**Background**

We rent out gantries and robots that load lathes and machining centres. Each carries two grippers, one for the blank and one for the finished part. We need a pneumatic swivel head that holds both at right angles and exchanges them in front of the chuck. Hired heads are crashed, soaked in coolant and refitted with other grippers.

**Goals**

- One gripper points straight away from the mounting plate, the other sideways. A swing puts each exactly in the other's place.
- Payload is 3.5 kg per gripper, with its centre up to 60 mm off its face.
- Mean speed is 150°/s, and torque 16 N m at 6 bar.
- The tool side withstands 1,500 N along its turning axis.
- Each end position can be trimmed by at least 2° and is signalled.
- Each gripper gets four air lines, direct or by hose. Four M8 three-pole sensor sockets travel with the grippers.
- End stops, end sensors and gripper wiring can be changed without dismantling the drive.

**Constraints**

- 400 heads a year. This is a premium product: downtime matters more than price.
- At rest, at most 210 × 210 mm in side view and 180 mm deep, fittings included. Its own parts sweep at most 130 mm from the turning axis. Mass is at most 9 kg.
- Mounting plate, level and above the head: four M8 on 100 × 75 mm, two 14 mm centring seats 100 mm apart, a 27 mm spigot and eight air ports.
- Grippers: four M8 on 100 × 76 mm, two 12 mm centring seats 100 mm apart.
- Filtered air, 3 to 8 bar. The machine's valve traps it in an emergency stop. 24 V DC, 1 A, by one cable.
- IP65, 5 to 60 °C.
- The maker has a general machine shop and an assembly bench, with regular suppliers for castings, mouldings, sheet metal, gears, heat treatment, coatings, rubber and electronics.

**Design reasoning**

## What the swing has to carry

The worst turning load is one gripper fitted and the other face bare. With the tool centre 74.5 mm from the corner of the faces and the load 60 mm off its face, the lever about a 45° axis is (74.5 + 60) × 0.707 = 95 mm. The torque is 34.3 N × 0.707 × 0.095 m = 2.3 N m. The 16 N m is therefore mainly for holding an end position when a gripper leans on a workpiece.

## Exchanging places, not just directions

| Choice | Taken | Alternative, and why it loses |
|---|---|---|
| Axis | Half a turn about 45° | A quarter turn about a horizontal axis parks the idle gripper on alternate sides |
| Drive | Two pistons with racks | A 40 mm wide vane on the 30 mm spindle needs a radius of about 44 mm for equal torque. It fits, but its seals have corners and its pressure pushes the spindle sideways |
| Number of pistons | Two of 33 mm | One of 47 mm puts all its tooth force, about 1,040 N at 6 bar, sideways into the bearings throughout the swing |
| Gripper air | Rotary feed-through | Eight looping hoses snag on chips and workpieces |
| Gripper signals | Loose cores through the axis | A slip ring adds wear for only half a turn |

The head becomes three bodies along the axis: carrier 104.5 mm, gap 1.5 mm, housing 59 mm and base 104 mm. Their sum of 269 mm, times 0.707, puts the lower tool face 190 mm below the mounting face.

## Torque from two pistons

At 6 bar each piston gives 0.6 × 855 mm² = 513 N. On a 20 mm pitch radius two give 20.5 N m. I estimate 3.7 N m of friction, which leaves 16.8. Bores of 30 mm would give 17.0 N m before friction, which is too little.

Half a turn takes π × 20 = 62.8 mm of stroke. The racks work on opposite sides of the pinion, so during the swing their tooth forces cancel at the bearings. The teeth are loaded most on a damper: stopping 30 J in 12 mm takes a mean 2.5 kN, of which the piston's own air gives 0.7 kN and its rack's teeth 1.8 kN. Over 15 mm of shared width, with module 1.25 and a form factor of 0.36, that is about 270 MPa on the mean force. The damper's peak and the notch at the tooth root add to it, so fatigue is still to be worked out.

The pistons are aluminium for low mass, with steel racks let in between lugs. Two spring pins hold each rack; after 0.05 mm of give its shoulders meet the lugs.

## Stopping without a bulky damper

Over its 12 mm stroke a damper takes 2 × 684 N × 0.012 m = 16.4 J from the air at 8 bar. I choose 33 J dampers, M14 × 1, screwed through the lower cap. The piston is hollowed and runs 42 mm over the damper, which therefore stands only 9.4 mm proud of the cap. The damper's face is the hard stop, and one turn moves the end by 2.9°.

The throttles meter air in both directions, because a vented head would otherwise start its first swing unchecked. I still estimate 13 J extra on that swing, about 30 J in all.

## Bearings on both sides of the teeth

The bearings are 44 mm apart. Both grippers pull sideways with 48.6 N, 147 mm from the rear bearing, so the output bearing carries 48.6 × 147 / 44 = 162 N from them. A stop adds about 1.3 kN to each bearing, as both racks then push the pinion the same way. The 1,500 N axial load governs: it is a quarter of the output bearing's 6.1 kN static rating, about the limit for so slim a bearing, and a fifth of the rear one's 7.8 kN. Each bearing takes one direction against a housing shoulder. A spacer ground for each head preloads the pair.

## Eight air lines and one cable through the axis

The pinion has eight 5 mm channels round a central tube. Each channel has its own ring in a sleeve, between nine PTFE glide rings backed by O-rings. In the carrier four channels go to each tool face, where the ports can be used direct or plugged in favour of side ports for hoses.

The sensor loom has six cores of 0.7 mm. They lie in four slack turns inside the tube and are laid at mid-swing, so they twist only 90° each way. The loom's plug is 7.5 mm across its corners and passes the tube's 8 mm bore.

## Pieces, materials and processes

At 400 a year castings would save little: nearly every face is machined, and pores could join neighbouring air ways. The structure is cut from solid.

| Pieces | Material | Process, and what it asks |
|---|---|---|
| Base, carrier | 6061-T6 | Sawn wedge, milled square, tilted and from the sides; hard anodised. Pockets open toward a cutter |
| Housing | 6061-T6 | Milled, bored, honed, hard anodised. Cylinders open at both ends |
| End cap, stop cap | 6061-T6 | Milled, hard anodised |
| Covers, carrier lid | 5052-H32 | Laser cut, hard anodised; covers get one bend |
| Pinion | 16MnCr5 | Turned, drilled, hobbed, hardened, ground. Run-out beside the teeth |
| Racks | 16MnCr5 | Milled, teeth included, and hardened |
| Pistons | 7075-T6 | Turned, milled, hard anodised |
| Feed-through sleeve | 6061-T6 | Turned, cross-drilled, hard anodised |
| Bearing spacer | 42CrMo4 | Turned, ground to length |
| Cable tube | Acetal | Sawn and turned |
| Distributor body | 6061-T6 | Milled, anodised |
| Gaskets | NBR, foam | Cut from sheet |
| Two boards | FR4 | Etched and soldered |

Bearings, dampers, throttles, the hand valve, switches, seals, glands, sockets and fasteners are bought.

## Keeping coolant out of the wiring

The trunk cable enters by a gland on the swivel axis and ends at a fused board in its own room in the base. The front cover closes this room on foam, and seals close its cable holes. A membrane vent releases air that weeps into the cable way. The rest of the base drains.

## Assembly and service

1. Each piston enters with its leading seal groove bare, because no seal may cross the pinion's opening. That seal goes on at the far end.
2. The pinion goes in from below, followed by spacer, rear bearing, shims and circlip.
3. Sleeve, caps, dampers, throttles and switches follow, then the base with its board.
4. The loom is passed up the tube and the carrier bolted on. The covers close last.

A damper closes an air chamber, and unscrews with its cap in place once the drive lines are empty. An end switch comes out under the covers. The loom comes away with the carrier, and the drive stays closed.

## Check against the brief

| Target | Verdict |
|---|---|
| Exchange of places, interfaces | Met in geometry: half a turn about 45°, M8 on 100 × 75 and 100 × 76 mm; repeatability to be tested |
| 210 × 210 mm | Met: 191 × 190 mm |
| 180 mm deep | Met: 162 mm, from distributor to throttles |
| 130 mm sweep | Met: √(100.4² + 61²) = 117.5 mm at the leg tips |
| 9 kg | Estimated at 8.1 kg; to be weighed |
| 3.5 kg per gripper | To be tested; 2.3 N m needed, about 7 estimated at 3 bar |
| 16 N m at 6 bar | To be tested; estimated margin only 0.8 N m, and above 4.5 N m of friction the pistons must grow |
| 150°/s | To be tested; the last 34° run on the damper, whose share of the 1.2 s must be worked out |
| 1,500 N | To be tested: the output bearing is near its axial limit, which its maker must confirm, and the rear bearing's shoulder is thin, its stress not yet worked out |
| 2° trim, end signals | Trim met: 2.9° a turn, with 1.3 mm free before piston meets cap. Each end has a switch, meant to trip in the last 7°; to be tested |
| Air lines and sockets | Met: four per face, four sockets |
| Service | Met, as the drive stays closed; safe only once the buyer mounts the hand valve named below, which first empties the drive lines, and a locking pin is added |
| 3 to 8 bar, 24 V, 1 A | To be tested; one eight-core cable serves all, and the sensors' total current must be added up |
| IP65, 5 to 60 °C | To be tested, once the bearings' preload between aluminium and steel is worked out at both temperatures |
| Price | Not costed |

Three risks stay open, and the last point is a trade-off I accept:

- There is no brake. Holding in an emergency depends on the machine trapping the air. If a damper or hose is then loosened, one side empties and the other can swing the head with up to 27 N m onto a hand. Each head therefore comes with a hand valve, to be mounted outside the guard between the machine's valve and the throttles: two 3/2 ball valves on one lever that locks in the off position. It shuts off the machine's valve and empties both drive lines together, because one line emptied first would let the other swing the head. It must be locked off, and have stopped blowing, before anyone reaches in; an uneven load can still turn the head afterwards, with 2.3 N m at most. Against that it needs a locking pin, which isn't in the model yet. The valve sits on the machine, so the model of the head doesn't show it, and no head may run without it.
- The first swing of a vented head uses about 30 of the damper's 33 J. Each use of the hand valve leads to such a swing, so its energy is still to be measured at 8 bar and full load. Above 33 J a stronger damper is needed.
- The rear bearing's shoulder thins to 0.9 mm where it crosses the cylinders, outside their pressurised length.
- Changing the loom means taking the carrier off.

design.py (build123d, millimetres) builds the pieces and their assembly, and ends with product, the parts list, where each made piece names the folder of its shop programs. Its other words: bodies: what moves as one, the first standing still; joins: how the copies of a body hold; joints: a tree, each at 0 in the pose drawn; stops: copies that meet at the end of a range; couples: gears, screws, belts and cables; followers: pushed along until they touch; cables: drawn only; order: each copy with the way it comes from, and how far; show: about six seconds of the product at work; stands: false if it is held, hung or bolted down; mounted: what a wall, door or bench holds; part_of: the larger machine; in_place: wound, tied or threaded where it sits; carries: the load of its use; yearly: how many are made in a year; spec: the ratings, loads, sizes and flows of such a product; drives: what moves each axis; tools: tool points with their payload. Part 1 of 3:

FILE: design.py
"""Pneumatic swivel head: half a turn about a 45 degree axis exchanges two grippers.

Two rack pistons turn a hollow pinion, which carries the tool carrier, eight air channels and the sensor cable.
"""
import math
from typing import NamedTuple

from build123d import *


# ---------------------------------------------------------------- the block
WIDTH = 122
SLOPE = 45  # between the swivel axis and the mounting and tool faces
CARRIER_RISE = 104.5  # along the axis, from the corner of the tool faces to the carrier's slope
RUNNING_GAP = 1.5
HOUSING_L, HOUSING_T = 180, 59
BASE_RISE = 104  # along the axis, from the base's slope to the mounting plane
SWING = 180
PATTERN_Y = 50  # rows of threads and centring seats, on all three faces

# ---------------------------------------------------------------- base and cover; origin where the axis meets the mounting plane
FLANGE_T, LIP_X, LIP_CHAMFER, BASE_TIP = 19, -2.5, 6.5, 100
SLOPE_RELIEF, SLOPE_MARGIN = 0.3, 0.5  # the slope seats on the housing alone: it stands back from the end cap and the sleeve's flange, and so far past their edges
MOUNT_X, MOUNT_PITCH = -58, 75
CENTRE_BORE_X = -63.5
PORT_X, PORT_PITCH, PORT_Y = -69, 11, 26
NOTCH_TIP, NOTCH_W, NOTCH_R = 22.5, 33, 3.5
GLAND_SEAT = 110  # above the pistons' plane
BACK_X = -10.5  # the wedge's upright face, under the cover
COVER_X, COVER_T, COVER_BEND_R, COVER_GAP = -10, 2.5, 3, 0.3
COVER_NOTCH, COVER_SEAM = 10, 0.6  # depth of the cut-out at the gland; gap between front and rear cover on the upright face
COVER_SCREWS = [(-75.5, -24), (-45, -62.5)]  # alike on both sides
SLOPE_WALL, CORE_Y, WEB_Y, CORE_END = 4, 33, 13, 25  # walls of the wiring cavities
CAVITY_R, CAVITY_LEDGE, POST_D = 6.5, 1, 8
LUG_W, LUG_FOOT, LUG_H = 7, 21, 10  # carries the upper cover screw
TERMINAL_AT, TERMINAL_SIZE, TERMINAL_R = (-27.5, -47), (22, 49), 4.5  # sealed room for the junction board
TERMINAL_RIM, TERMINAL_LIP, FOAM_W, FOAM_T, FOAM_RECESS = 3.5, 1.5, 3, 3, 2  # its wall and its gasket, squeezed by a third
HEAD_D, HEAD_END, BRANCH_Z = 20, 103.5, 100  # above the pinion, where the cables turn toward that room
WINDOW_AT, WINDOW_D, WINDOW_PITCH = (-22, -28), 10, 4.4  # between the two rooms, wide enough for the loom's plug; pitch of the two cables in its seal
VENT = (8, 11, 5, 6)  # of the cable room: thread, across flats, height, length of thread
CABLE_HOLE, LEAD_HOLES = 6, [(-20.5, -67.5), (-27.5, -67.5)]  # for the front and the rear switch
GROMMET_OVER, GROMMET_L = 1.1, 5  # a cable seal is so many times as wide as its hole; its length
UNDERCUT_W, UNDERCUT_DEPTH, UNDERCUT_RAMP = 4.2, 0.6, 30  # at each feed hole in the sleeve's bore, so that no O-ring meets the hole's edge

# ---------------------------------------------------------------- housing and caps; origin on the axis, in the pistons' plane
CHAMFER_BASE, CHAMFER_CARRIER = 5, 10
END_CAP_T, STOP_CAP_T, CAP_EDGE_R, STOP_CAP_BEVEL = 10.5, 15, 2, 6
CAP_SCREW_Y, CAP_SCREW_Z, CAP_MIDDLE_Z, CAP_SEAT = 56.5, 15, 21.5, 5.7
BRACKET_HOLE = (5.5, 21)  # in the stop cap's sides: from its inner face, above its middle
BORE_D, BORE_Y = 33, 31  # cylinders, honed to Ra 0.4
DUCT_D, DUCT_Y, DUCT_Z = 8, 54, 5.5  # long drillings that join opposite chambers
DRIVE_PORTS = [(20, 7), (55, -7)]  # in the rear face
GROOVE_W, GROOVE_DEPTH, GROOVE_R, GROOVE_END = 3, 3, 22, 13.5  # air grooves in the caps
GASKET_T, GASKET_RECESS, GASKET_PLAY, BORE_LEAD = 2, 1.5, 0.3, 0.6  # squeezed by 0.5, and by 0.25 in the thinnest sheet
GASKET_R, GASKET_STRIP, GASKET_LOBE = 22, 8.2, 12.4  # the recess round a cylinder, along a groove and round the ducts
GASKET_LAND, GASKET_RIM = 3.4, (15.8, 16.6)  # round a cylinder; radii of the cap's rim that backs it on the inside
CAP_DOWEL, CAP_DOWEL_Y, CAP_DOWEL_Z = (4, 10), 48, -25
CAP_SLOT = (6, 4.1)  # one dowel locates a cap, and the other clocks it in this slot: length, width
JOINT_RING = (77, 1.5)  # O-ring between housing and base, round the sleeve's flange
FACE_GROOVE_DEPTH = 1.15  # for that ring
TIE_X, TIE_Y, TIE_SEAT = 56, 7.5, 10  # screws from the housing into the base
CENTRING_D, CENTRING_L = 10, 6
RELIEF_X, RELIEF_Y, RELIEF_DEPTH, RELIEF_R = (48, 85), (15, 51), 10.5, 6.5  # weight pockets, which the base closes
FLANK_SLOT, FLANK_Y, FLANK_DEPTH = (88, 12), 48, 14  # two more beside the sleeve

# ---------------------------------------------------------------- gearing, pinion and bearings
MODULE, TEETH, PRESSURE_ANGLE, BACKLASH = 1.25, 32, 20, 0.06
PITCH_R = MODULE * TEETH / 2
RACK_PITCH = math.pi * MODULE
STROKE = PITCH_R * math.radians(SWING)
GEAR_Z, GEAR_ROOM_D = (-6, 10), 44
OUTPUT_BEARING, OUTPUT_BEARING_Z = (45, 58, 7), -25.5  # 61809: bore, outside, width
REAR_BEARING, REAR_BEARING_Z = (35, 55, 10), 17  # 61907
SHIM_T, CIRCLIP_T, CIRCLIP_GROOVE, CIRCLIP_SLOT = 0.5, 1.5, 33, 1.6  # DIN 988 and DIN 471
SPACER_D, SPACER_PLAY, SPACER_CHAMFER = 40, 0.2, 0.5  # between the teeth and the rear bearing
HUB_D, PILOT_DEPTH, NECK_D, SPINDLE_D = 50, 4, 36, 30
JOURNAL_END, PINION_END = 32, 96  # the channels' plugs lie beyond the last seal's hardened track
HUB_BOLT_R, DOWEL_L = 17.5, 14
CHANNELS, CHANNEL_R, CHANNEL_D, FEED_D = 8, 10.5, 5, 2.5
FIRST_RING, RING_PITCH = 38.25, 6.5  # ring grooves of the feed-through
TUBE_D, TUBE_BORE, TUBE_NECK_D, TUBE_SHOULDER, TUBE_FLARE = 11, 8, 10, 110, 0.5  # cable tube; the loom's plug passes it
TUBE_PLAY = 0.5  # the acetal grows 0.4 more than the pinion at 60 C
RING_SEAT, TUBE_RING_D = 0.8, 13.6  # O-rings of 1 between hub and carrier: depth of their seats; the seat round the tube
FIT, JOURNAL_OVER, SEAT_UNDER = 0.02, 0.01, 0.02  # off the shaft of a located fit; on a k5 journal; off a K7 bearing seat

# ---------------------------------------------------------------- feed-through sleeve
SLEEVE_D, SLEEVE_END, SLEEVE_PLAY, SPINDLE_PLAY = 42, 90, 0.15, 0.3
SLEEVE_FLANGE_D, SLEEVE_BOLT_R, BELL_D, BELL_END = 75, 32.5, 52, 32
BELL_ROOM_END, SLEEVE_BORE_END, SPINDLE_ROOM_END = BELL_END + 0.3, SLEEVE_END + 1, PINION_END + 1  # in the base
BELL_ROOMS = [(48, 30), (36, 32.5)]  # for circlip and journal: diameter, height
SEAL_GROOVE_W, STATIC_SEAL_DEPTH, RING_DEPTH = 2, 1.2, 1.5  # O-rings of 1.5
GLIDE_GROOVE, GLIDE_RING = (35.2, 2.2), (32, 2.1)  # a PTFE ring on an O-ring of 1.8, squeezed 11%: outside, width

# ---------------------------------------------------------------- pistons, racks and stops
PISTON_L, PISTON_PLAY, PISTON_CHAMFER = 116, 0.4, 1.2
PISTON_LAND, PISTON_GROOVE = 2, (29.4, 2.6)  # O-ring 29 x 2, squeezed 10%
BAND_X, BAND_W, BAND_T = 48.4, 4, 1.5  # guide bands
WAIST_W, WAIST_X, LUG_Y, RACK_SEAT_Y = 20, 46, 9.2, 4
RACK_L, RACK_W, RACK_GAPS, RACK_PLAY = 75, 18, 19, 0.1
TANG_L, TANG_W, TANG_R, RACK_PIN_X, RACK_PIN_Z = 89, 6, 2.5, 41, 2.7
MAGNET_X, MAGNET_D, MAGNET_T = 3, 6, 3
DAMPER_Y, DAMPER_D, DAMPER_L, DAMPER_STROKE, ROD_D, ROD_L = -5.5, 14, 67, 12, 4, 26
DAMPER_ROOM_D, DAMPER_REACH = 16, 42  # the damper stands in the stop cap, and the piston runs over it by so much
STOP_PAD, STOP_PAD_STUD = (10, 6), (6, 1, 8)  # hard pad in the piston: across flats, height; its thread, pitch and length
STOP_NUT, STOP_WASHER = (17, 5), (22, 1.5)  # lock and seal the damper: across, height
SWITCH_L, SWITCH_IN, SWITCH_AHEAD = 25, 9.5, 5  # ahead of its magnet, so that it trips in the last 7 degrees; its depth trims this
SWITCH_SPACER = (8.4, 14, 6)  # lifts the lock nut over the base's wall, to a spanner

# ---------------------------------------------------------------- carrier; origin where the tool faces meet the axis
LEG, CORNER_R, LEG_WALL = 142, 10, 19.5
POCKET_DEPTH, POCKET_R = 20, 6.5  # alike on both sides
TOOL_CENTRE, TOOL_PITCH, TOOL_PIN_OFFSET, TOOL_MIDDLE_PIN = 74.5, 76, 19, 102
PLUG_INSET, PLUG_HEIGHTS, PLUG_SEAT = 9.5, (45.5, 60.5), 3  # alike on both sides
PLUG_L, PLUG_RING = 8, (6.2, 10, 1)  # DIN 7603 A
PORT_SPREAD = 6.5  # of the upper direct ports, clear of the hub screws
HUB_SCREW_L, HUB_SCREW_GRIP = 55, 9
CARRIER_HUB_D, HOLLOW_Y, HOLLOW_R = 55, 36, 4.5
HOLLOW_STEPS = [(84, 7), (76, 15), (68, 23), (60, 31), (52, 39)]  # weight pockets: half length, depth
LID_T, LID_RECESS, LID_LEDGE, LID_PLAY = 1, 1.2, 2.5, 0.3  # a bonded sheet closes them against chips
CABLE_OUT, CABLE_WAY_D = 36.5, 8.5  # along the axis, where the cable leaves the pocket's floor; its drillings pass the loom's plug
ACCESS_Y, ACCESS_END, ACCESS_PLUG = 16, 62.5, 10  # a well in the rear pocket, and an M10 plug in its floor, open the corner of those drillings

# ---------------------------------------------------------------- distributor and boards
BOX_W, BOX_L, BOX_H, BOX_R, BOX_CENTRE = 28, 42, 34.5, 1, 75.5
BOX_SCREW, BOX_SCREW_SEAT, BOX_SEAT_R = (11, 18), 5.5, 3.3
SOCKET_Y, SOCKET_Z, SOCKET_D, SOCKET_L, SOCKET_TAIL = 9.5, 26.5, 11, 8, 6.5  # an M8 plug of 12.5 passes over the carrier's legs
LAMP_X, LAMP_Y, LAMP_D = 5, 8.5, 2.5
BOX_WALL, BOX_END_WALL, BOX_POST, BOX_ROOM_R, BOX_LEDGE, BOX_CEILING, BOX_NICHE = 3, 5, 4.5, 3.5, 31, 32.5, (17.6, 27)
POTTING_Z = (15.5, 20.5)
BOARD_SIZE, BOARD_R, BOARD_T, WIRE_PAD_X = (21, 26), 3, 1, 2.6
JUNCTION_SIZE, JUNCTION_R, JUNCTION_T, JUNCTION_Z, JUNCTION_HOLE, SPACER_H = (21, 28), 1, 1.6, -49.5, (6.5, 10), 3
JUNCTION_PLUGS, JUNCTION_POLES = [(0, 1), (6.5, -1), (-6.5, 8), (-6.5, -1.2)], (8, 6, 3, 3)  # trunk, distributor, front and rear switch
PLUG_H, LOOM_PLUG = 8, (2.8, 7, 6.3)  # height of a JST PH plug; the loom's JST SH plug as mated
TRUNK_D, LEAD_D = 5.5, 3
LEAD_BEND = 3 * LEAD_D
CORES_D, WIRE_D = 3.6, 1  # the trunk's eight cores of 1.1 as a bundle; a socket's wires
CORES_BEND = 3 * CORES_D
LOOM_CORE_D, LOOM_BEND, SLACK_R, SLACK_TURNS = 0.7, 7, 2.4, 4  # the loom's six cores, their bend, and their slack turns in the cable tube
CORES_SWING, LOOM_SWING = 9, 35  # above the pinion the two bundles turn aside by these angles, clear of each other
TRUNK_GLAND, LOOM_GLAND = (12, 14, 16, 6), (8, 11, 12, 5)  # thread, across flats, height, length of thread

# ---------------------------------------------------------------- worked out from the sizes above
SIN = math.sin(math.radians(SLOPE))
SIDE, TOP, END = WIDTH / 2, HOUSING_T / 2, HOUSING_L / 2
SIDES = (-1, 1)
FRONT, REAR, LEFT, RIGHT, DOWN = Rot(90, 0, 0), Rot(-90, 0, 0), Rot(0, -90, 0), Rot(0, 90, 0), Rot(180, 0, 0)
SLANT = Rot(0, SLOPE, 0)  # x along the pistons, z along the swivel axis toward the base
DRIVE_IN_CARRIER = SLANT * Pos(0, 0, CARRIER_RISE + RUNNING_GAP + TOP)
DRIVE_IN_BASE = SLANT * Pos(0, 0, -BASE_RISE - TOP)
CARRIER_TOP = -TOP - RUNNING_GAP
HUB_Z = CARRIER_TOP - PILOT_DEPTH
WEDGE_Y = SIDE - COVER_T
FLOOR_Y, LEG_TIP = SIDE - POCKET_DEPTH, CARRIER_RISE / SIN - LEG
TIP_R, ROOT_R = PITCH_R + MODULE, PITCH_R - 1.25 * MODULE
RACK_LINE = BORE_Y - PITCH_R - RACK_SEAT_Y
RACK_TIP, RACK_ROOT = RACK_LINE + MODULE, RACK_LINE - 1.25 * MODULE
SLEEVE_Z = REAR_BEARING_Z + REAR_BEARING[2]
CIRCLIP_Z = SLEEVE_Z + SHIM_T
RING_LEVELS = [FIRST_RING + k * RING_PITCH for k in range(CHANNELS)]
SEAL_LEVELS = [FIRST_RING + (k - 0.5) * RING_PITCH for k in range(CHANNELS + 1)]
CHANNEL_ANGLES = [(k + 0.5) * 360 / CHANNELS for k in range(CHANNELS)]
CHANNEL_SPOTS = [(CHANNEL_R * math.cos(math.radians(a)), CHANNEL_R * math.sin(math.radians(a))) for a in CHANNEL_ANGLES]
STOP_Y = BORE_Y - DAMPER_Y
STOP_X = (STROKE + PISTON_L) / 2 - DAMPER_REACH
SWITCH_X = STROKE / 2 + MAGNET_X + SWITCH_AHEAD
CAP_SCREWS = [(s * CAP_SCREW_Y, t * CAP_SCREW_Z) for s in SIDES for t in SIDES] + [(0, t * CAP_MIDDLE_Z) for t in SIDES]
CAP_DOWELS = [(s * CAP_DOWEL_Y, CAP_DOWEL_Z) for s in SIDES]
TIE_SPOTS = [(s * TIE_X, t * TIE_Y) for s in SIDES for t in SIDES]
CENTRING_SPOTS = [(s * TIE_X, s * TIE_Y) for s in SIDES]
SLEEVE_BOLTS = PolarLocations(SLEEVE_BOLT_R, 3).local_locations
BOX_IN_CARRIER = SLANT * Pos(0, -FLOOR_Y, BOX_CENTRE) * FRONT
JUNCTION_IN_BASE = Pos(TERMINAL_AT[0], -CORE_Y, JUNCTION_Z) * FRONT
RIM_X, RIM_Z = (middle - size / 2 - TERMINAL_RIM for middle, size in zip(TERMINAL_AT, TERMINAL_SIZE))
OPEN_X = BACK_X + 20  # beyond the upright face


def slanted(across, along):
    """x and z of a point given across and along the swivel axis."""
    return (along + across) * SIN, (along - across) * SIN


def on_side(side, x, z, y=SIDE):
    """A place on the front (-1) or rear (1) of a piece, facing outward."""
    return Pos(x, side * y, z) * (REAR if side > 0 else FRONT)


# ================================================================ holes
class Bore(NamedTuple):
    d: float  # of the drill, reamer or boring head
    depth: float  # of the full diameter
    lead: float = 0.3  # chamfer at the mouth
    thread: tuple = ()  # major diameter, pitch, depth
    seat: tuple = ()  # counterbore: diameter, depth
    fit: bool = False  # H7
    flat: bool = False  # a flat floor in place of the drill's point


POINT = math.tan(math.radians(20))  # height of a 140 degree drill point over its radius


def revolved(outline):
    """A solid of revolution about z from points (radius, height)."""
    with BuildPart() as solid:
        with BuildSketch(Plane.XZ):
            Polygon(*outline, align=None)
        revolve(axis=Axis.Z)
    return solid.part


def bore_shape(bore):
    steps = [step for step in (bore.seat, bore.thread[::2], (bore.d, bore.depth)) if step]
    outline, level = [(0, 0), (steps[0][0] / 2 + bore.lead, 0)], bore.lead
    for d, depth in steps:
        outline += [(d / 2, -level), (d / 2, -depth)]
        level = depth
    outline.append((0, -level - (0 if bore.flat else POINT * bore.d / 2)))
    return revolved(list(dict.fromkeys(outline)))


def drill(holes):
    """Cuts each named group of holes; a place's z points out of the material."""
    for bore, places in holes.values():
        with Locations(*places):
            add(bore_shape(bore), mode=Mode.SUBTRACT)


M3_BLIND = Bore(2.5, 8.5, thread=(3, 0.5, 7))
M6_CLEAR, M5_CLEAR, M3_CLEAR = 6.6, 5.5, 3.4
COUNTERSINK_D = 6.72  # ISO 10642 M3


def m3_countersunk(wall):
    return Bore(M3_CLEAR, wall + 1, (COUNTERSINK_D - M3_CLEAR) / 2)


# ================================================================ base
def air_way(k):
    """Side, x and z of the point where port k's upright drilling meets its cross hole."""
    x = PORT_X + k // 2 * PORT_PITCH
    return SIDES[k % 2], x, (RING_LEVELS[k] - TOP - BASE_RISE) / SIN - x


AIR_WAYS = [air_way(k) for k in range(CHANNELS)]
WEB_HOLE = slanted(SWITCH_X, SWITCH_L - SWITCH_IN + LEAD_BEND - BASE_RISE)
TRUNK_HOLE, LOOM_HOLE = (tuple(Vector(WINDOW_AT) + Vector(slanted(s * WINDOW_PITCH / 2, 0)))[:2] for s in SIDES)
BASE_HOLES = {
    "mounting threads": (Bore(6.8, 16, 0.5, (8, 1.25, 14)), [Pos(MOUNT_X + s * MOUNT_PITCH / 2, t * PATTERN_Y) for s in SIDES for t in SIDES]),
    "mounting seats": (Bore(14, 8, fit=True, flat=True), [Pos(MOUNT_X, t * PATTERN_Y) for t in SIDES]),
    "centre bore": (Bore(27, 13, 0.5, fit=True, flat=True), [Pos(CENTRE_BORE_X, 0)]),
    **{f"air port {k + 1}": (Bore(5.8, round(1.5 - z)), [Pos(x, side * PORT_Y)]) for k, (side, x, z) in enumerate(AIR_WAYS)},
    "cover threads": (M3_BLIND, [on_side(s, x, z, WEDGE_Y) for s in SIDES for x, z in COVER_SCREWS]),
    "cross holes": (Bore(3.3, 8.5, 0, (4, 0.7, 7)), [on_side(*way, CORE_Y) for way in AIR_WAYS]),
    "feed holes": (Bore(FEED_D, 15, 0), [on_side(*way, CORE_Y) for way in AIR_WAYS]),
    "board threads": (M3_BLIND, [JUNCTION_IN_BASE * Pos(s * JUNCTION_HOLE[0], s * JUNCTION_HOLE[1]) for s in SIDES]),
    "window": (Bore(WINDOW_D, CORE_Y - 4, 0), [on_side(-1, *WINDOW_AT, CORE_Y)]),
    "vent thread": (Bore(VENT[0] - 1, CORE_Y - 4, 0.3, (VENT[0], 1, VENT[3] + 2)), [on_side(1, *WINDOW_AT, CORE_Y)]),
    "lead holes": (Bore(CABLE_HOLE, CORE_Y + WEB_Y + 0.5, 0), [on_side(-1, *spot, CORE_Y) for spot in LEAD_HOLES]),
    "web hole": (Bore(8, 2 * WEB_Y + 1, 0), [on_side(-1, *WEB_HOLE, WEB_Y)]),
    "tie threads": (Bore(5, 17, 0, (6, 1, 14)), [DRIVE_IN_BASE * Pos(x, y, TOP) * DOWN for x, y in TIE_SPOTS]),
    "centring seats": (Bore(CENTRING_D, CENTRING_L / 2 + 0.2, fit=True, flat=True), [DRIVE_IN_BASE * Pos(x, y, TOP) * DOWN for x, y in CENTRING_SPOTS]),
    "switch holes": (Bore(17, SLOPE_WALL + 3, flat=True), [DRIVE_IN_BASE * Pos(SWITCH_X, s * BORE_Y, TOP) * DOWN for s in SIDES]),
    "flange room": (Bore(SLEEVE_FLANGE_D + 2 * SLOPE_MARGIN, SLOPE_RELIEF, 0, flat=True), [DRIVE_IN_BASE * Pos(0, 0, TOP) * DOWN]),
    "bell room": (Bore(BELL_D + 1, BELL_ROOM_END - TOP - SLOPE_RELIEF, 0.5, flat=True), [DRIVE_IN_BASE * Pos(0, 0, TOP + SLOPE_RELIEF) * DOWN]),
    "spindle room": (Bore(SPINDLE_D + 2, SPINDLE_ROOM_END - SLEEVE_BORE_END, 0, flat=True), [DRIVE_IN_BASE * Pos(0, 0, SLEEVE_BORE_END) * DOWN]),
    "cable room": (Bore(HEAD_D, HEAD_END - SPINDLE_ROOM_END, 0, flat=True), [DRIVE_IN_BASE * Pos(0, 0, SPINDLE_ROOM_END) * DOWN]),
    "gland thread": (Bore(10.5, 13, 0.3, (TRUNK_GLAND[0], 1.5, 10)), [DRIVE_IN_BASE * Pos(0, 0, GLAND_SEAT)]),
}


def wall_x(z, rise):
    """x where the plane that lies rise above the base's slope reaches the height z."""
    return (rise - BASE_RISE) / SIN - z


def base_outline():
    tip = slanted(-BASE_TIP, SLOPE_RELIEF - BASE_RISE)
    step = [slanted(SLOPE_MARGIN - END, rise - BASE_RISE) for rise in (SLOPE_RELIEF, 0)]  # over the end cap
    return [tip, *step, (BACK_X, wall_x(BACK_X, 0)), (BACK_X, -FLANGE_T), (LIP_X, -FLANGE_T), (LIP_X, -LIP_CHAMFER), (LIP_X - LIP_CHAMFER, 0), (tip[0] - tip[1], 0)]


def cavity_sketch(side):
    """The cavity under one side of the cover; it drains at the upright face. In front it goes round the terminal room."""
    (lug_x, _), (post_x, post_z) = COVER_SCREWS
    foot, lip_x, post_edge = -FLANGE_T - LUG_H, RIM_X - TERMINAL_LIP, post_x - POST_D / 2
    lug = [(lug_x + LUG_FOOT / 2, -FLANGE_T), (lug_x + LUG_W / 2, foot), (lug_x - LUG_W / 2, foot), (lug_x - LUG_FOOT / 2, -FLANGE_T)]
    terminal = [(OPEN_X, RIM_Z), (post_edge, RIM_Z), (post_edge, post_z + POST_D / 4), (lip_x, post_z + POST_D / 4 + lip_x - post_edge), (lip_x, -FLANGE_T)]
    with BuildSketch() as cavity:
        Polygon((OPEN_X, wall_x(OPEN_X, SLOPE_WALL)), *(terminal if side < 0 else [(OPEN_X, -FLANGE_T)]), *lug, (wall_x(-FLANGE_T, SLOPE_WALL), -FLANGE_T), align=None)
        fillet([v for v in cavity.vertices() if v.X < BACK_X and abs(v.Y - foot) > 1], CAVITY_R)
        fillet([v for v in cavity.vertices() if abs(v.Y - foot) < 0.01], LUG_W / 2)
        if side > 0:
            with Locations(COVER_SCREWS[1]):
                Circle(POST_D / 2, mode=Mode.SUBTRACT)
    return cavity.sketch


def well_sketch(side):
    """The two deeper parts of a cavity, beside the feed-through's core."""
    rise, top = SLOPE_WALL + CAVITY_LEDGE, -FLANGE_T - CAVITY_LEDGE
    inner_x, lug_x, ceiling = PORT_X - 9, COVER_SCREWS[0][0] - LUG_FOOT / 2 - CAVITY_LEDGE, RIM_Z - CAVITY_LEDGE if side < 0 else OPEN_X - CORE_END / SIN
    with BuildSketch() as wells:
        Polygon((wall_x(top, rise), top), (inner_x, wall_x(inner_x, rise)), (inner_x, top - inner_x + lug_x - 4), (lug_x, top), align=None)
        Polygon(slanted(CORE_END, rise - BASE_RISE), (OPEN_X, wall_x(OPEN_X, rise)), (OPEN_X, ceiling), *([(ceiling + CORE_END / SIN, ceiling)] if side < 0 else []), align=None)
        fillet([v for v in wells.vertices() if v.X < BACK_X], CAVITY_R)
    return wells.sketch


def terminal_sketch(margin=0):
    """The terminal room, or with a margin the outline of its gasket."""
    with BuildSketch() as room:
        with Locations(TERMINAL_AT):
            RectangleRounded(TERMINAL_SIZE[0] + 2 * margin, TERMINAL_SIZE[1] + 2 * margin, TERMINAL_R + margin)
    return room.sketch


def foam_seat_sketch():
    """The wall of the terminal room stands back from the cover, for the gasket."""
    with BuildSketch() as seat:
        with Locations((RIM_X, -FLANGE_T)):
            RectangleRounded(OPEN_X - RIM_X, 2 * CAVITY_R - FLANGE_T - RIM_Z, CAVITY_R, align=(Align.MIN, Align.MAX))
    return seat.sketch


def notch_sketch():
    """The V for the cable, seen along the swivel axis."""
    half, shoulder = NOTCH_W / 2, NOTCH_W / 2 - NOTCH_TIP
    with BuildSketch() as notch:
        Polygon((-NOTCH_TIP, 0), (shoulder, -half), (NOTCH_W, -half), (NOTCH_W, half), (shoulder, half), align=None)
        fillet([v for v in notch.vertices() if v.X < 0], NOTCH_R)
    return notch.sketch


def sleeve_bore_outline():
    """From its mouth up: H7 lands for the sleeve's O-rings, and between them an undercut with ramps at each feed hole."""
    r, rise = SLEEVE_D / 2, 1 / math.tan(math.radians(UNDERCUT_RAMP))
    half = [(r, UNDERCUT_W / 2), (r + UNDERCUT_DEPTH, UNDERCUT_W / 2 - UNDERCUT_DEPTH * rise)]
    undercut = [(a, -b) for a, b in half] + half[::-1]
    return [(r + UNDERCUT_DEPTH, BELL_ROOM_END), (r, BELL_ROOM_END + UNDERCUT_DEPTH * rise), *[(a, z + b) for z in RING_LEVELS for a, b in undercut], (r, SLEEVE_BORE_END)]


def make_base():
    pockets = [(side, shape(side), floor) for side in SIDES for shape, floor in ((cavity_sketch, CORE_Y), (well_sketch, WEB_Y))]
    pockets += [(-1, foam_seat_sketch(), WEDGE_Y - FOAM_RECESS), (-1, terminal_sketch(), CORE_Y)]
    notch, sleeve_bore = notch_sketch(), revolved([(0, BELL_ROOM_END), *sleeve_bore_outline(), (0, SLEEVE_BORE_END)])
    with BuildPart() as base:
        with BuildSketch(Plane.XZ):
            Polygon(*base_outline(), align=None)
        extrude(amount=SIDE, both=True)
        with Locations(*[(0, s * SIDE, -FLANGE_T) for s in SIDES]):  # the cover lies flush with the flange
            Box(3 * WIDTH, 2 * COVER_T, WIDTH, align=(Align.CENTER, Align.CENTER, Align.MAX), mode=Mode.SUBTRACT)
        for side, shape, floor in pockets:
            extrude(Plane.XZ.offset(-side * floor) * shape, amount=SIDE, dir=(0, side, 0), mode=Mode.SUBTRACT)
        with Locations(*[(COVER_X, s * WEDGE_Y, wall_x(BACK_X, 0)) for s in SIDES]):  # room for the cover's bends
            Box(2 * COVER_BEND_R, 2 * COVER_BEND_R, 6 * SLOPE_WALL, mode=Mode.SUBTRACT)
        extrude(Plane(DRIVE_IN_BASE).offset(GLAND_SEAT) * notch, amount=NOTCH_W, dir=Plane(SLANT).z_dir, mode=Mode.SUBTRACT)
        add(DRIVE_IN_BASE * sleeve_bore, mode=Mode.SUBTRACT)
        drill(BASE_HOLES)
    return base.part


COVER_TOP = -FLANGE_T - COVER_GAP
COVER_BEND_X = COVER_X - COVER_BEND_R
COVER_FOOT = wall_x(COVER_BEND_X, COVER_GAP)
COVER_TIP = wall_x(COVER_TOP - COVER_T, COVER_GAP)
COVER_HOLES = {side: {"screw holes": (m3_countersunk(COVER_T), [on_side(side, x, z) for x, z in COVER_SCREWS])} for side in SIDES}


def make_cover():
    """Covers the front and half the upright face of the wedge, and goes straight onto its gasket."""
    with BuildPart() as cover:
        with BuildSketch(Plane.XY.offset(COVER_TOP)):
            with Locations((COVER_X + COVER_T, 0)):
                RectangleRounded(2 * WIDTH, WIDTH, COVER_BEND_R + COVER_T, align=(Align.MAX, Align.CENTER))
            with Locations((COVER_X, 0)):
                RectangleRounded(2 * WIDTH, 2 * WEDGE_Y, COVER_BEND_R, align=(Align.MAX, Align.CENTER), mode=Mode.SUBTRACT)
        extrude(amount=COVER_FOOT - COVER_TOP)
        with BuildSketch(Plane.XZ):
            Polygon((COVER_TIP, 0), (COVER_TIP, COVER_TOP - COVER_T), (COVER_BEND_X, COVER_FOOT), (COVER_BEND_X, -2 * WIDTH), (0, -2 * WIDTH), (0, 0), align=None)
        extrude(amount=WIDTH, both=True, mode=Mode.INTERSECT)
        split(bisect_by=Plane.XZ.offset(COVER_SEAM / 2))
        with BuildSketch(Plane.YZ):
            with Locations((0, COVER_TOP)):
                RectangleRounded(NOTCH_W, 2 * COVER_NOTCH, NOTCH_R)
        extrude(amount=2 * COVER_X, mode=Mode.SUBTRACT)
        drill(COVER_HOLES[-1])
    return cover.part


def make_rear_cover():
    front = make_cover()
    with BuildPart() as cover:
        mirror(front, about=Plane.XZ)
    return cover.part


def make_cover_gasket():
    frame = terminal_sketch(FOAM_W) - terminal_sketch()
    with BuildPart() as gasket:
        extrude(frame, amount=FOAM_T, dir=(0, 0, 1))
    return gasket.part


# ================================================================ housing and caps
def on_end(end, y, z, x=END):
    return Pos(end * x, y, z) * (RIGHT if end > 0 else LEFT)


OUTPUT_SEAT = OUTPUT_BEARING_Z + OUTPUT_BEARING[2]
CAP_DOWEL_HOLE = Bore(CAP_DOWEL[0], CAP_DOWEL[1] / 2 + 0.8, fit=True)
HOUSING_HOLES = {
    "cylinders": (Bore(BORE_D, END + 0.5, BORE_LEAD, fit=True, flat=True), [on_end(e, s * BORE_Y, 0) for e in SIDES for s in SIDES]),  # each seal stays in its half
    "air ducts": (Bore(DUCT_D, END + 1, 0), [on_end(e, DUCT_Y, t * DUCT_Z) for e in SIDES for t in SIDES]),
    "cap threads": (Bore(4.2, 20, thread=(5, 0.8, 17.5)), [on_end(e, y, z) for e in SIDES for y, z in CAP_SCREWS]),
    "dowel holes": (CAP_DOWEL_HOLE, [on_end(e, y, z) for e in SIDES for y, z in CAP_DOWELS]),
    "drive ports G1/8": (Bore(8.8, 10.5, thread=(9.728, 0.907, 8), flat=True), [on_side(1, x, z) for x, z in DRIVE_PORTS]),  # ISO 228
    "tie holes": (Bore(M6_CLEAR, HOUSING_T + 0.5, seat=(11, TIE_SEAT)), [Pos(x, y, -TOP) * DOWN for x, y in TIE_SPOTS]),
    "output seat": (Bore(OUTPUT_BEARING[1] - SEAT_UNDER, OUTPUT_SEAT + TOP, 0.5, fit=True, flat=True), [Pos(0, 0, -TOP) * DOWN]),
    "inner ring room": (Bore(OUTPUT_BEARING[1] - 4, 1, 0, flat=True), [Pos(0, 0, OUTPUT_SEAT) * DOWN]),
    "sleeve pilot": (Bore(SLEEVE_FLANGE_D, TOP - SLEEVE_Z, 0.5, fit=True, flat=True), [Pos(0, 0, TOP)]),
    "rear seat": (Bore(REAR_BEARING[1] - SEAT_UNDER, REAR_BEARING[2], 0.5, fit=True, flat=True), [Pos(0, 0, SLEEVE_Z)]),
    "gear room": (Bore(GEAR_ROOM_D, REAR_BEARING_Z - OUTPUT_SEAT, 0, fit=True, flat=True), [Pos(0, 0, OUTPUT_SEAT + 1) * DOWN]),  # the datum of both bearing seats
    "sleeve threads": (M3_BLIND, [Pos(0, 0, SLEEVE_Z) * place for place in SLEEVE_BOLTS]),
    "centring seats": (Bore(CENTRING_D, CENTRING_L / 2, fit=True, flat=True), [Pos(x, y, TOP) for x, y in CENTRING_SPOTS]),
    "switch threads": (Bore(7, 12, thread=(8, 1, 10.4), flat=True), [Pos(SWITCH_X, s * BORE_Y, TOP) for s in SIDES]),
}


def section_outline():
    """Housing and caps, seen along the pistons."""
    half = [(SIDE - CHAMFER_CARRIER, -TOP), (SIDE, CHAMFER_CARRIER - TOP), (SIDE, TOP - CHAMFER_BASE), (SIDE - CHAMFER_BASE, TOP)]
    return half + [(-y, z) for y, z in reversed(half)]


def relief_sketch():
    """Weight pockets above the cylinders; the face toward the carrier is plain."""
    (x0, x1), (y0, y1) = RELIEF_X, RELIEF_Y
    with BuildSketch() as pockets:
        with GridLocations(x0 + x1, y0 + y1, 2, 2):
            RectangleRounded(x1 - x0, y1 - y0, RELIEF_R)
    return pockets.sketch


def flank_sketch():
    with BuildSketch() as slots:
        with GridLocations(0, 2 * FLANK_Y, 1, 2):
            SlotOverall(*FLANK_SLOT)
    return slots.sketch


def make_housing():
    pockets = [(relief_sketch(), RELIEF_DEPTH), (flank_sketch(), FLANK_DEPTH)]
    with BuildPart() as housing:
        with BuildSketch(Plane.YZ):
            Polygon(*section_outline(), align=None)
        extrude(amount=END, both=True)
        for shape, depth in pockets:
            extrude(Plane.XY.offset(TOP) * shape, amount=depth, dir=(0, 0, -1), mode=Mode.SUBTRACT)
        with BuildSketch(Plane.XY.offset(TOP)):  # groove for the ring that seals the gear room against the base's cavities
            Circle(JOINT_RING[0] / 2 + SEAL_GROOVE_W)
            Circle(JOINT_RING[0] / 2, mode=Mode.SUBTRACT)
        extrude(amount=-FACE_GROOVE_DEPTH, mode=Mode.SUBTRACT)
        drill(HOUSING_HOLES)
    return housing.part


def groove_lines():
    """Centre lines of a cap's air grooves: one duct feeds the near cylinder, the other the far one."""
    start, leave = math.degrees(math.atan2(DUCT_Z, DUCT_Y - BORE_Y)), 180 - math.degrees(math.acos(GROOVE_R / (2 * BORE_Y)))
    with BuildLine() as far:
        arc = CenterArc((BORE_Y, 0), GROOVE_R, start, leave - start)
        Line((DUCT_Y, DUCT_Z), arc @ 0)
        Line(arc @ 1, Vector(-BORE_Y, 0) - (arc % 1) * GROOVE_END)
    with BuildLine() as near:
        Line((DUCT_Y, -DUCT_Z), (BORE_Y + GROOVE_END, -DUCT_Z))
    return far.wire(), near.wire()


def groove_sketch(width=GROOVE_W):
    edges = [edge for line in groove_lines() for edge in line.edges()]
    with BuildSketch() as grooves:
        for edge in edges:
            SlotArc(edge, width)
    return grooves.sketch


def gasket_sketch(play, inner_r, outer_r):
    """A cap gasket or its recess: narrow lands round cylinders, grooves and ducts, with every screw outside."""
    strips = groove_sketch(GASKET_STRIP - 2 * play)
    with BuildSketch() as outline:
        add(strips)
        with Locations((DUCT_Y, 0)):
            SlotCenterToCenter(2 * DUCT_Z, GASKET_LOBE - 2 * play, rotation=90)
        with GridLocations(2 * BORE_Y, 0, 2, 1):
            Circle(outer_r)
            Circle(inner_r, mode=Mode.SUBTRACT)
    return outline.sketch


def recess_sketch():
    """The gasket lies between the recess's wall and a rim round each cylinder; inside the rim the piston has room."""
    bed = gasket_sketch(0, GASKET_RIM[1], GASKET_R)
    with BuildSketch() as recess:
        add(bed)
        with GridLocations(2 * BORE_Y, 0, 2, 1):
            Circle(GASKET_RIM[0])
    return recess.sketch


def cap_holes(thickness):
    return {"screw holes": (Bore(M5_CLEAR, thickness + 0.5, 0, seat=(10.5, CAP_SEAT)), [Pos(x, y, thickness) for x, y in CAP_SCREWS]),
            "dowel hole": (CAP_DOWEL_HOLE, [Pos(*CAP_DOWELS[0]) * DOWN])}


def dowel_slot_sketch():
    """It points at the round dowel hole, and takes up the scatter of the dowels' distance."""
    with BuildSketch() as slot:
        with Locations(CAP_DOWELS[1]):
            SlotOverall(*CAP_SLOT)
    return slot.sketch


END_CAP_TURN = 180  # its air side faces the other way
END_CAP_HOLES = cap_holes(END_CAP_T)
STOP_CAP_HOLES = {
    **cap_holes(STOP_CAP_T),
    "damper threads": (Bore(DAMPER_D - 1, STOP_CAP_T + 2, thread=(DAMPER_D, 1, STOP_CAP_T + 0.5)), [Pos(s * STOP_Y, 0, STOP_CAP_T) for s in SIDES]),
    "bracket threads": (Bore(2.5, 6, 0.8, (3, 0.5, 4.5)), [on_end(e, BRACKET_HOLE[1], BRACKET_HOLE[0], SIDE) for e in SIDES]),
}


def cap_plate(thickness, turn):
    """A cap with its inner face on z = 0, its gasket recess, its air grooves and its dowel slot."""
    recess, grooves, slot = Rot(0, 0, turn) * recess_sketch(), Rot(0, 0, turn) * groove_sketch(), dowel_slot_sketch()
    with BuildPart() as plate:
        with BuildSketch():
            Polygon(*section_outline(), align=None)
        extrude(amount=thickness)
        with BuildSketch(Plane.XZ) as side_view:
            Rectangle(WIDTH, thickness, align=(Align.CENTER, Align.MIN))
            fillet(side_view.vertices().group_by(Axis.Y)[-1], CAP_EDGE_R)
        extrude(amount=HOUSING_T, both=True, mode=Mode.INTERSECT)
        extrude(recess, amount=GASKET_RECESS, dir=(0, 0, 1), mode=Mode.SUBTRACT)
        extrude(grooves, amount=GASKET_RECESS + GROOVE_DEPTH, dir=(0, 0, 1), mode=Mode.SUBTRACT)
        extrude(slot, amount=CAP_DOWEL_HOLE.depth, dir=(0, 0, 1), mode=Mode.SUBTRACT)
        chamfer(plate.edges(Select.LAST).group_by(Axis.Z)[0], CAP_DOWEL_HOLE.lead)
    return plate.part


def make_end_cap():
    with BuildPart() as cap:
        add(cap_plate(END_CAP_T, END_CAP_TURN))
        drill(END_CAP_HOLES)
    return cap.part


def make_stop_cap():
    with BuildPart() as cap:
        add(cap_plate(STOP_CAP_T, 0))
        with BuildSketch(Plane.YZ):  # the bevel clears the lower gripper
            Polygon((-TOP, STOP_CAP_T - STOP_CAP_BEVEL), (STOP_CAP_BEVEL - TOP, STOP_CAP_T), (-TOP, STOP_CAP_T), align=None)
        extrude(amount=SIDE, both=True, mode=Mode.SUBTRACT)
        drill(STOP_CAP_HOLES)
    return cap.part


def make_cap_gasket():
    mouth = BORE_D / 2 + BORE_LEAD
    outline = gasket_sketch(GASKET_PLAY, mouth, mouth + GASKET_LAND)
    with BuildPart() as gasket:
        with BuildSketch():
            add(outline)
            with Locations(*[(DUCT_Y, t * DUCT_Z) for t in SIDES]):
                Circle(GROOVE_W, mode=Mode.SUBTRACT)
        extrude(amount=GASKET_T)
    return gasket.part


# ================================================================ carrier
def on_tool_face(face, y, height):
    """A place on the upright (-1) or the lower (1) tool face, at a height from their corner."""
    return Pos(height, y, 0) * DOWN if face > 0 else Pos(0, y, height) * LEFT


def tool_way(across, y):
    """For the channel at that spot: its tool face, the y and height of its port, and how deep the port's drilling meets it."""
    outer = abs(across) > abs(y)
    height = PLUG_HEIGHTS[outer]
    return int(math.copysign(1, across)), math.copysign(PORT_SPREAD, y) if outer else y, height, height - abs(across) / SIN


def down_hole(spot):
    """The drilling from a pinion channel down to its port's drilling."""
    face, y, height, deep = tool_way(*spot)
    top = (DRIVE_IN_CARRIER * Pos(*spot, HUB_Z)).position
    way = top - (on_tool_face(face, y, height) * Pos(0, 0, -deep)).position
    return Bore(4, round(way.length + 1), 0), [Plane(top, z_dir=way).location]


TOOL_WAYS = [tool_way(*spot) for spot in CHANNEL_SPOTS]
PLUG_PLACES = [on_side(s, *spot) for s in SIDES for h in PLUG_HEIGHTS for spot in ((PLUG_INSET, h), (h, PLUG_INSET))]
HUB_SCREW_Z = HUB_Z + HUB_SCREW_GRIP - HUB_SCREW_L
HUB_SEAT_DEPTH = CARRIER_RISE + HUB_SCREW_Z - CARRIER_TOP
ACCESS = on_side(1, *slanted(0, CABLE_OUT), ACCESS_Y)
CARRIER_HOLES = {
    "gripper threads": (Bore(6.8, LEG_WALL + 4.5, 0.3, (8, 1.25, LEG_WALL + 2.5)), [on_tool_face(f, s * PATTERN_Y, TOOL_CENTRE + t * TOOL_PITCH / 2) for f in SIDES for s in SIDES for t in SIDES]),
    "gripper seats": (Bore(12, 5, fit=True, flat=True), [on_tool_face(f, s * PATTERN_Y, TOOL_CENTRE) for f in SIDES for s in SIDES]),
    "front pin holes": (Bore(6, LEG_WALL + 1, fit=True), [on_tool_face(f, -PATTERN_Y, TOOL_CENTRE + TOOL_PIN_OFFSET) for f in SIDES]),
    "rear pin holes": (Bore(6, 5, flat=True), [on_tool_face(f, PATTERN_Y, TOOL_CENTRE - TOOL_PIN_OFFSET) for f in SIDES]),
    "middle pin holes": (Bore(8, 7, fit=True, flat=True), [on_tool_face(f, 0, TOOL_MIDDLE_PIN) for f in SIDES]),
    **{f"direct port {k + 1}": (Bore(4.2, round(deep + 1), thread=(5, 0.8, 6.5)), [on_tool_face(f, y, h)]) for k, (f, y, h, deep) in enumerate(TOOL_WAYS)},  # M5, for a plug where the side port is used
    **{f"side port {k + 1}": (Bore(5, round(SIDE - abs(y)), thread=(6, 1, 12), seat=(11, PLUG_SEAT)), [on_side(math.copysign(1, y), *(h, PLUG_INSET)[::f])]) for k, (f, y, h, _) in enumerate(TOOL_WAYS)},
    "distributor threads": (Bore(2.5, 9.5, thread=(3, 0.5, 8)), [BOX_IN_CARRIER * Pos(s * BOX_SCREW[0], s * BOX_SCREW[1]) for s in SIDES]),
    "cable outlet": (Bore(CABLE_WAY_D, FLOOR_Y), [on_side(-1, *slanted(0, CABLE_OUT), FLOOR_Y)]),
    "access thread": (Bore(CABLE_WAY_D, ACCESS_Y + 0.5, thread=(ACCESS_PLUG, 1.5, ACCESS_PLUG + 2.5)), [ACCESS]),
    "hub screw seats": (Bore(12, HUB_SEAT_DEPTH, 0, flat=True), [SLANT * Pos(s * HUB_BOLT_R, 0) * DOWN for s in SIDES]),
    "hub screw holes": (Bore(M6_CLEAR, HUB_Z - HUB_SCREW_Z + 1), [DRIVE_IN_CARRIER * Pos(s * HUB_BOLT_R, 0, HUB_Z) for s in SIDES]),
    "hub pilot": (Bore(HUB_D, PILOT_DEPTH - LID_RECESS, fit=True, flat=True), [DRIVE_IN_CARRIER * Pos(0, 0, CARRIER_TOP - LID_RECESS)]),
    "dowel holes": (Bore(6, DOWEL_L / 2, fit=True), [DRIVE_IN_CARRIER * Pos(0, s * HUB_BOLT_R, HUB_Z) for s in SIDES]),
    "ring seats": (Bore(7, RING_SEAT, 0, flat=True), [DRIVE_IN_CARRIER * Pos(*spot, HUB_Z) for spot in CHANNEL_SPOTS]),  # O-ring 5 x 1
    "cable way": (Bore(CABLE_WAY_D, CARRIER_RISE - PILOT_DEPTH - CABLE_OUT + 3), [DRIVE_IN_CARRIER * Pos(0, 0, HUB_Z)]),
}
CARRIER_DOWN_HOLES = {f"channel {k + 1}": down_hole(spot) for k, spot in enumerate(CHANNEL_SPOTS)}


def carrier_sketch():
    with BuildSketch() as outline:
        Polygon((0, 0), (LEG, 0), (LEG, LEG_TIP), (LEG_TIP, LEG), (0, LEG), align=None)
        fillet(outline.vertices().sort_by_distance((0, 0))[0], CORNER_R)
    return outline.sketch


def side_pocket_sketch():
    """Open toward the slope."""
    with BuildSketch() as pocket:
        Polygon((LEG_WALL, LEG_WALL), (LEG + LEG_WALL, LEG_WALL), (LEG_WALL, LEG + LEG_WALL), align=None)
        fillet(pocket.vertices().sort_by_distance((0, 0))[0], POCKET_R)
    return pocket.sketch


def hollow_sketch(half_length):
    """One step of the weight pocket round the hub."""
    with BuildSketch() as hollow:
        RectangleRounded(2 * half_length, 2 * HOLLOW_Y, HOLLOW_R)
        Circle(CARRIER_HUB_D / 2, mode=Mode.SUBTRACT)
    return hollow.sketch


def access_sketch():
    """The well in the corner of the rear pocket."""
    far = ACCESS_END / SIN - LEG_WALL
    with BuildSketch() as well:
        Polygon((LEG_WALL, LEG_WALL), (far, LEG_WALL), (LEG_WALL, far), align=None)
        fillet(well.vertices(), POCKET_R)
    return well.sketch


def lid_sketch(play=0):
    """Outline of the lid over the weight pocket, and of its recess."""
    margin = LID_LEDGE - play
    with BuildSketch() as outline:
        RectangleRounded(2 * (HOLLOW_STEPS[0][0] + margin), 2 * (HOLLOW_Y + margin), HOLLOW_R + margin)
    return outline.sketch


def make_carrier_lid():
    outline = lid_sketch(LID_PLAY)
    with BuildPart() as lid:
        extrude(outline, amount=LID_T, dir=(0, 0, 1))
        Hole(HUB_D / 2 + 2 * LID_PLAY)
    return lid.part


def make_carrier():
    outline, pocket = carrier_sketch(), side_pocket_sketch()
    with BuildPart() as carrier:
        extrude(Plane.XZ * outline, amount=SIDE, both=True)
        for side in SIDES:
            extrude(Plane.XZ.offset(-side * FLOOR_Y) * pocket, amount=POCKET_DEPTH, dir=(0, side, 0), mode=Mode.SUBTRACT)
        extrude(Plane.XZ.offset(-ACCESS_Y) * access_sketch(), amount=FLOOR_Y - ACCESS_Y, dir=(0, 1, 0), mode=Mode.SUBTRACT)
        extrude(Plane(SLANT).offset(CARRIER_RISE) * lid_sketch(), amount=LID_RECESS, dir=-Plane(SLANT).z_dir, mode=Mode.SUBTRACT)
        for half_length, depth in HOLLOW_STEPS:
            extrude(Plane(SLANT).offset(CARRIER_RISE) * hollow_sketch(half_length), amount=depth, dir=-Plane(SLANT).z_dir, mode=Mode.SUBTRACT)
        drill(CARRIER_HOLES)
        drill(CARRIER_DOWN_HOLES)
    return carrier.part


# ================================================================ pinion, feed-through and cable tube
PINION_HOLES = {
    # drilled from both ends and plugged, in place of blind gun-drilled holes
    "lower channels": (Bore(CHANNEL_D, (PINION_END - HUB_Z) / 2 + 0.05, 0), [Pos(*spot, HUB_Z) * DOWN for spot in CHANNEL_SPOTS]),
    "upper channels": (Bore(CHANNEL_D, (PINION_END - HUB_Z) / 2 + 0.05, 0, (6, 1, 7.5)), [Pos(*spot, PINION_END) for spot in CHANNEL_SPOTS]),
    "hub threads": (Bore(5, 12.8, thread=(6, 1, 11)), [Pos(s * HUB_BOLT_R, 0, HUB_Z) * DOWN for s in SIDES]),
    "ring seat": (Bore(TUBE_RING_D, RING_SEAT, 0, flat=True), [Pos(0, 0, HUB_Z) * DOWN]),  # O-ring 11 x 1, which seals the cable way
    "dowel holes": (Bore(6, DOWEL_L / 2 + 0.3, fit=True), [Pos(0, s * HUB_BOLT_R, HUB_Z) * DOWN for s in SIDES]),
}
PINION_FEEDS = {"feed holes": (Bore(FEED_D, 4, 0.5), [Rot(0, 0, a) * Pos(SPINDLE_D / 2, 0, z) * RIGHT for a, z in zip(CHANNEL_ANGLES, RING_LEVELS)])}  # countersunk, as the glide rings pass them

TUBE_SEAT_D, TUBE_EXIT_D, TUBE_L = TUBE_D + 0.2, TUBE_NECK_D + 0.2, PINION_END - HUB_Z


def pinion_outline(stock=0):
    """From the spindle's end down to the hub; stock is left on the faces that are ground."""
    spindle, rear, output, hub = ((SPINDLE_D - FIT) / 2 + stock, (REAR_BEARING[0] + JOURNAL_OVER) / 2 + stock, (OUTPUT_BEARING[0] + JOURNAL_OVER) / 2 + stock, (HUB_D - FIT) / 2 + stock)
    slot = (CIRCLIP_Z + CIRCLIP_T, CIRCLIP_Z + CIRCLIP_T - CIRCLIP_SLOT)
    return [(spindle - 0.6, PINION_END), (spindle, PINION_END - 1.8), (spindle, JOURNAL_END), (rear - 0.5, JOURNAL_END), (rear, JOURNAL_END - 0.5),
            (rear, slot[0]), (CIRCLIP_GROOVE / 2, slot[0]), (CIRCLIP_GROOVE / 2, slot[1]), (rear, slot[1]), (rear, GEAR_Z[1]),
            (TIP_R - 0.6, GEAR_Z[1]), (TIP_R, GEAR_Z[1] - 0.6), (TIP_R, GEAR_Z[0]), (NECK_D / 2, GEAR_Z[0]), (NECK_D / 2, OUTPUT_SEAT),
            (output - 0.5, OUTPUT_SEAT), (output, OUTPUT_SEAT - 0.5), (output, OUTPUT_BEARING_Z), (hub, OUTPUT_BEARING_Z), (hub, HUB_Z + 0.6), (hub - 0.6, HUB_Z)]


def tooth_gap_sketch():
    """One involute gap, half a pitch from the x axis."""
    angle = math.radians(PRESSURE_ANGLE)
    base_r = PITCH_R * math.cos(angle)

    def flank(r, side):
        a = math.acos(min(base_r / r, 1))
        half = (RACK_PITCH / 2 + BACKLASH) / (2 * PITCH_R) + math.tan(a) - a - math.tan(angle) + angle
        return Vector(r, 0).rotate(Axis.Z, 180 / TEETH + side * math.degrees(half))

    radii = [base_r + (TIP_R + 0.3 - base_r) * (k / 5) ** 1.5 for k in range(6)]
    with BuildSketch() as gap:
        with BuildLine():
            for side in SIDES:
                Spline(*[flank(r, side) for r in radii])
            Polyline(flank(base_r, -1), flank(ROOT_R, -1), flank(ROOT_R, 1), flank(base_r, 1))
            Line(flank(radii[-1], -1), flank(radii[-1], 1))
        make_face()
    return gap.sketch


def make_pinion():
    gap = tooth_gap_sketch()
    tube_end = HUB_Z + TUBE_SHOULDER + TUBE_PLAY
    bore = [(TUBE_SEAT_D / 2, HUB_Z), (TUBE_SEAT_D / 2, tube_end), (TUBE_EXIT_D / 2, tube_end + POINT * (TUBE_SEAT_D - TUBE_EXIT_D) / 2),
            (TUBE_EXIT_D / 2, PINION_END - 1.73), (TUBE_EXIT_D / 2 + 1, PINION_END)]
    with BuildPart() as pinion:
        add(revolved(pinion_outline() + bore))
        with BuildSketch(Plane.XY.offset(GEAR_Z[0])):
            with PolarLocations(0, TEETH):
                add(gap)
        extrude(amount=GEAR_Z[1] - GEAR_Z[0], mode=Mode.SUBTRACT)
        drill(PINION_HOLES)
        drill(PINION_FEEDS)
    return pinion.part


SPACER_L, SPACER_BORE = REAR_BEARING_Z - GEAR_Z[1], REAR_BEARING[0] + SPACER_PLAY


def make_bearing_spacer():
    """The rear bearing's inner ring stops on it. It is ground to the length measured in each head, less 0.02, which preloads both bearings."""
    with BuildPart() as spacer:
        Cylinder(SPACER_D / 2, SPACER_L, align=(Align.CENTER, Align.CENTER, Align.MIN))
        Hole(SPACER_BORE / 2)
        chamfer([e for e in spacer.edges().filter_by(GeomType.CIRCLE) if e.radius < SPACER_D / 2 - 1], SPACER_CHAMFER)
    return spacer.part


SLEEVE_OUT, SLEEVE_IN = (SLEEVE_D - SLEEVE_PLAY) / 2, (SPINDLE_D + SPINDLE_PLAY) / 2
SLEEVE_OUTER_GROOVES = [(z, SEAL_GROOVE_W, SLEEVE_D / 2 - STATIC_SEAL_DEPTH) for z in SEAL_LEVELS] + [(z, FEED_D, SLEEVE_D / 2 - RING_DEPTH) for z in RING_LEVELS]  # height, width, floor
SLEEVE_INNER_GROOVES = [(z, GLIDE_GROOVE[1], GLIDE_GROOVE[0] / 2) for z in SEAL_LEVELS] + [(z, FEED_D, SPINDLE_D / 2 + RING_DEPTH) for z in RING_LEVELS]
SLEEVE_HOLES = {
    "feed holes": (Bore(FEED_D - 0.3, 6, 0), [on_side(s, 0, z, SLEEVE_D / 2) for z in RING_LEVELS for s in SIDES]),
    "screw holes": (m3_countersunk(TOP - SLEEVE_Z), [Pos(0, 0, TOP) * place for place in SLEEVE_BOLTS]),
}


def make_sleeve():
    flange, ((clip_d, clip_z), (journal_d, journal_z)) = (SLEEVE_FLANGE_D - 2 * FIT) / 2, BELL_ROOMS
    with BuildPart() as sleeve:
        with BuildSketch(Plane.XZ):
            Polygon((clip_d / 2, SLEEVE_Z), (flange - 0.4, SLEEVE_Z), (flange, SLEEVE_Z + 0.4), (flange, TOP), (BELL_D / 2, TOP), (BELL_D / 2, BELL_END), (SLEEVE_OUT, BELL_END),
                    (SLEEVE_OUT, SLEEVE_END - 1), (SLEEVE_OUT - 0.5, SLEEVE_END), (SLEEVE_IN, SLEEVE_END), (SLEEVE_IN, journal_z + 0.5), (SLEEVE_IN + 0.5, journal_z),
                    (journal_d / 2, journal_z), (journal_d / 2, clip_z), (clip_d / 2, clip_z), align=None)
            for grooves, align in ((SLEEVE_OUTER_GROOVES, Align.MIN), (SLEEVE_INNER_GROOVES, Align.MAX)):
                for z, width, floor in grooves:
                    with Locations((floor, z)):
                        Rectangle(2 * RING_DEPTH, width, align=(align, Align.CENTER), mode=Mode.SUBTRACT)
        revolve(axis=Axis.Z)
        drill(SLEEVE_HOLES)
    return sleeve.part


def make_cable_tube():
    """Lines the pinion, and floats between a step in the bore and the carrier."""
    with BuildPart() as tube:
        Cylinder(TUBE_D / 2, TUBE_SHOULDER, align=(Align.CENTER, Align.CENTER, Align.MIN))
        Cylinder(TUBE_NECK_D / 2, TUBE_L, align=(Align.CENTER, Align.CENTER, Align.MIN))
        Hole(TUBE_BORE / 2)
        chamfer([e for e in tube.edges().filter_by(GeomType.CIRCLE) if e.radius < (TUBE_BORE + TUBE_NECK_D) / 4], TUBE_FLARE)
    return tube.part


# ================================================================ piston and rack
PISTON_R = (BORE_D - PISTON_PLAY) / 2
PISTON_SEAL_X = PISTON_L / 2 - PISTON_LAND - PISTON_GROOVE[1] / 2
PISTON_GROOVES = [(PISTON_SEAL_X, PISTON_GROOVE[1], PISTON_GROOVE[0] / 2), (BAND_X + BAND_W / 2, BAND_W, BORE_D / 2 - BAND_T)]  # middle, width, floor
PAD_SEAT = on_end(1, DAMPER_Y, 0, PISTON_L / 2 - DAMPER_REACH - STOP_PAD[1])
PISTON_HOLES = {
    "damper room": (Bore(DAMPER_ROOM_D, DAMPER_REACH + STOP_PAD[1], 0.6, flat=True), [on_end(1, DAMPER_Y, 0, PISTON_L / 2)]),
    "pad thread": (Bore(5, STOP_PAD_STUD[2] + 4, 0, (*STOP_PAD_STUD[:2], STOP_PAD_STUD[2] + 2)), [PAD_SEAT]),
    "magnet pockets": (Bore(MAGNET_D + 0.1, MAGNET_T, flat=True), [Pos(MAGNET_X, 0, WAIST_W / 2), Pos(MAGNET_X, 0, -WAIST_W / 2) * DOWN]),  # one for each bore
    "pin holes": (Bore(2, WAIST_W / 2, 0), [turn * Pos(s * RACK_PIN_X, t * (RACK_SEAT_Y + RACK_PIN_Z), WAIST_W / 2) for s in SIDES for t, turn in ((1, Pos()), (-1, DOWN))]),
}
RACK_HOLES = {"pin holes": (Bore(2, TANG_W + 0.5, 0), [on_side(-1, s * RACK_PIN_X, RACK_PIN_Z, TANG_W / 2) for s in SIDES])}


def rack_plan(width, play=0):
    """The rack from above, with a tang at each end; with play, its seat between the piston's lugs."""
    with BuildSketch() as plan:
        Rectangle(RACK_L + play, width)
        SlotOverall(TANG_L + 4 * play, TANG_W + 2 * play)
        fillet([v for v in plan.vertices() if abs(abs(v.X) - (RACK_L + play) / 2) < 0.01 and abs(v.Y) < TANG_W], TANG_R + 2 * play)
    return plan.sketch
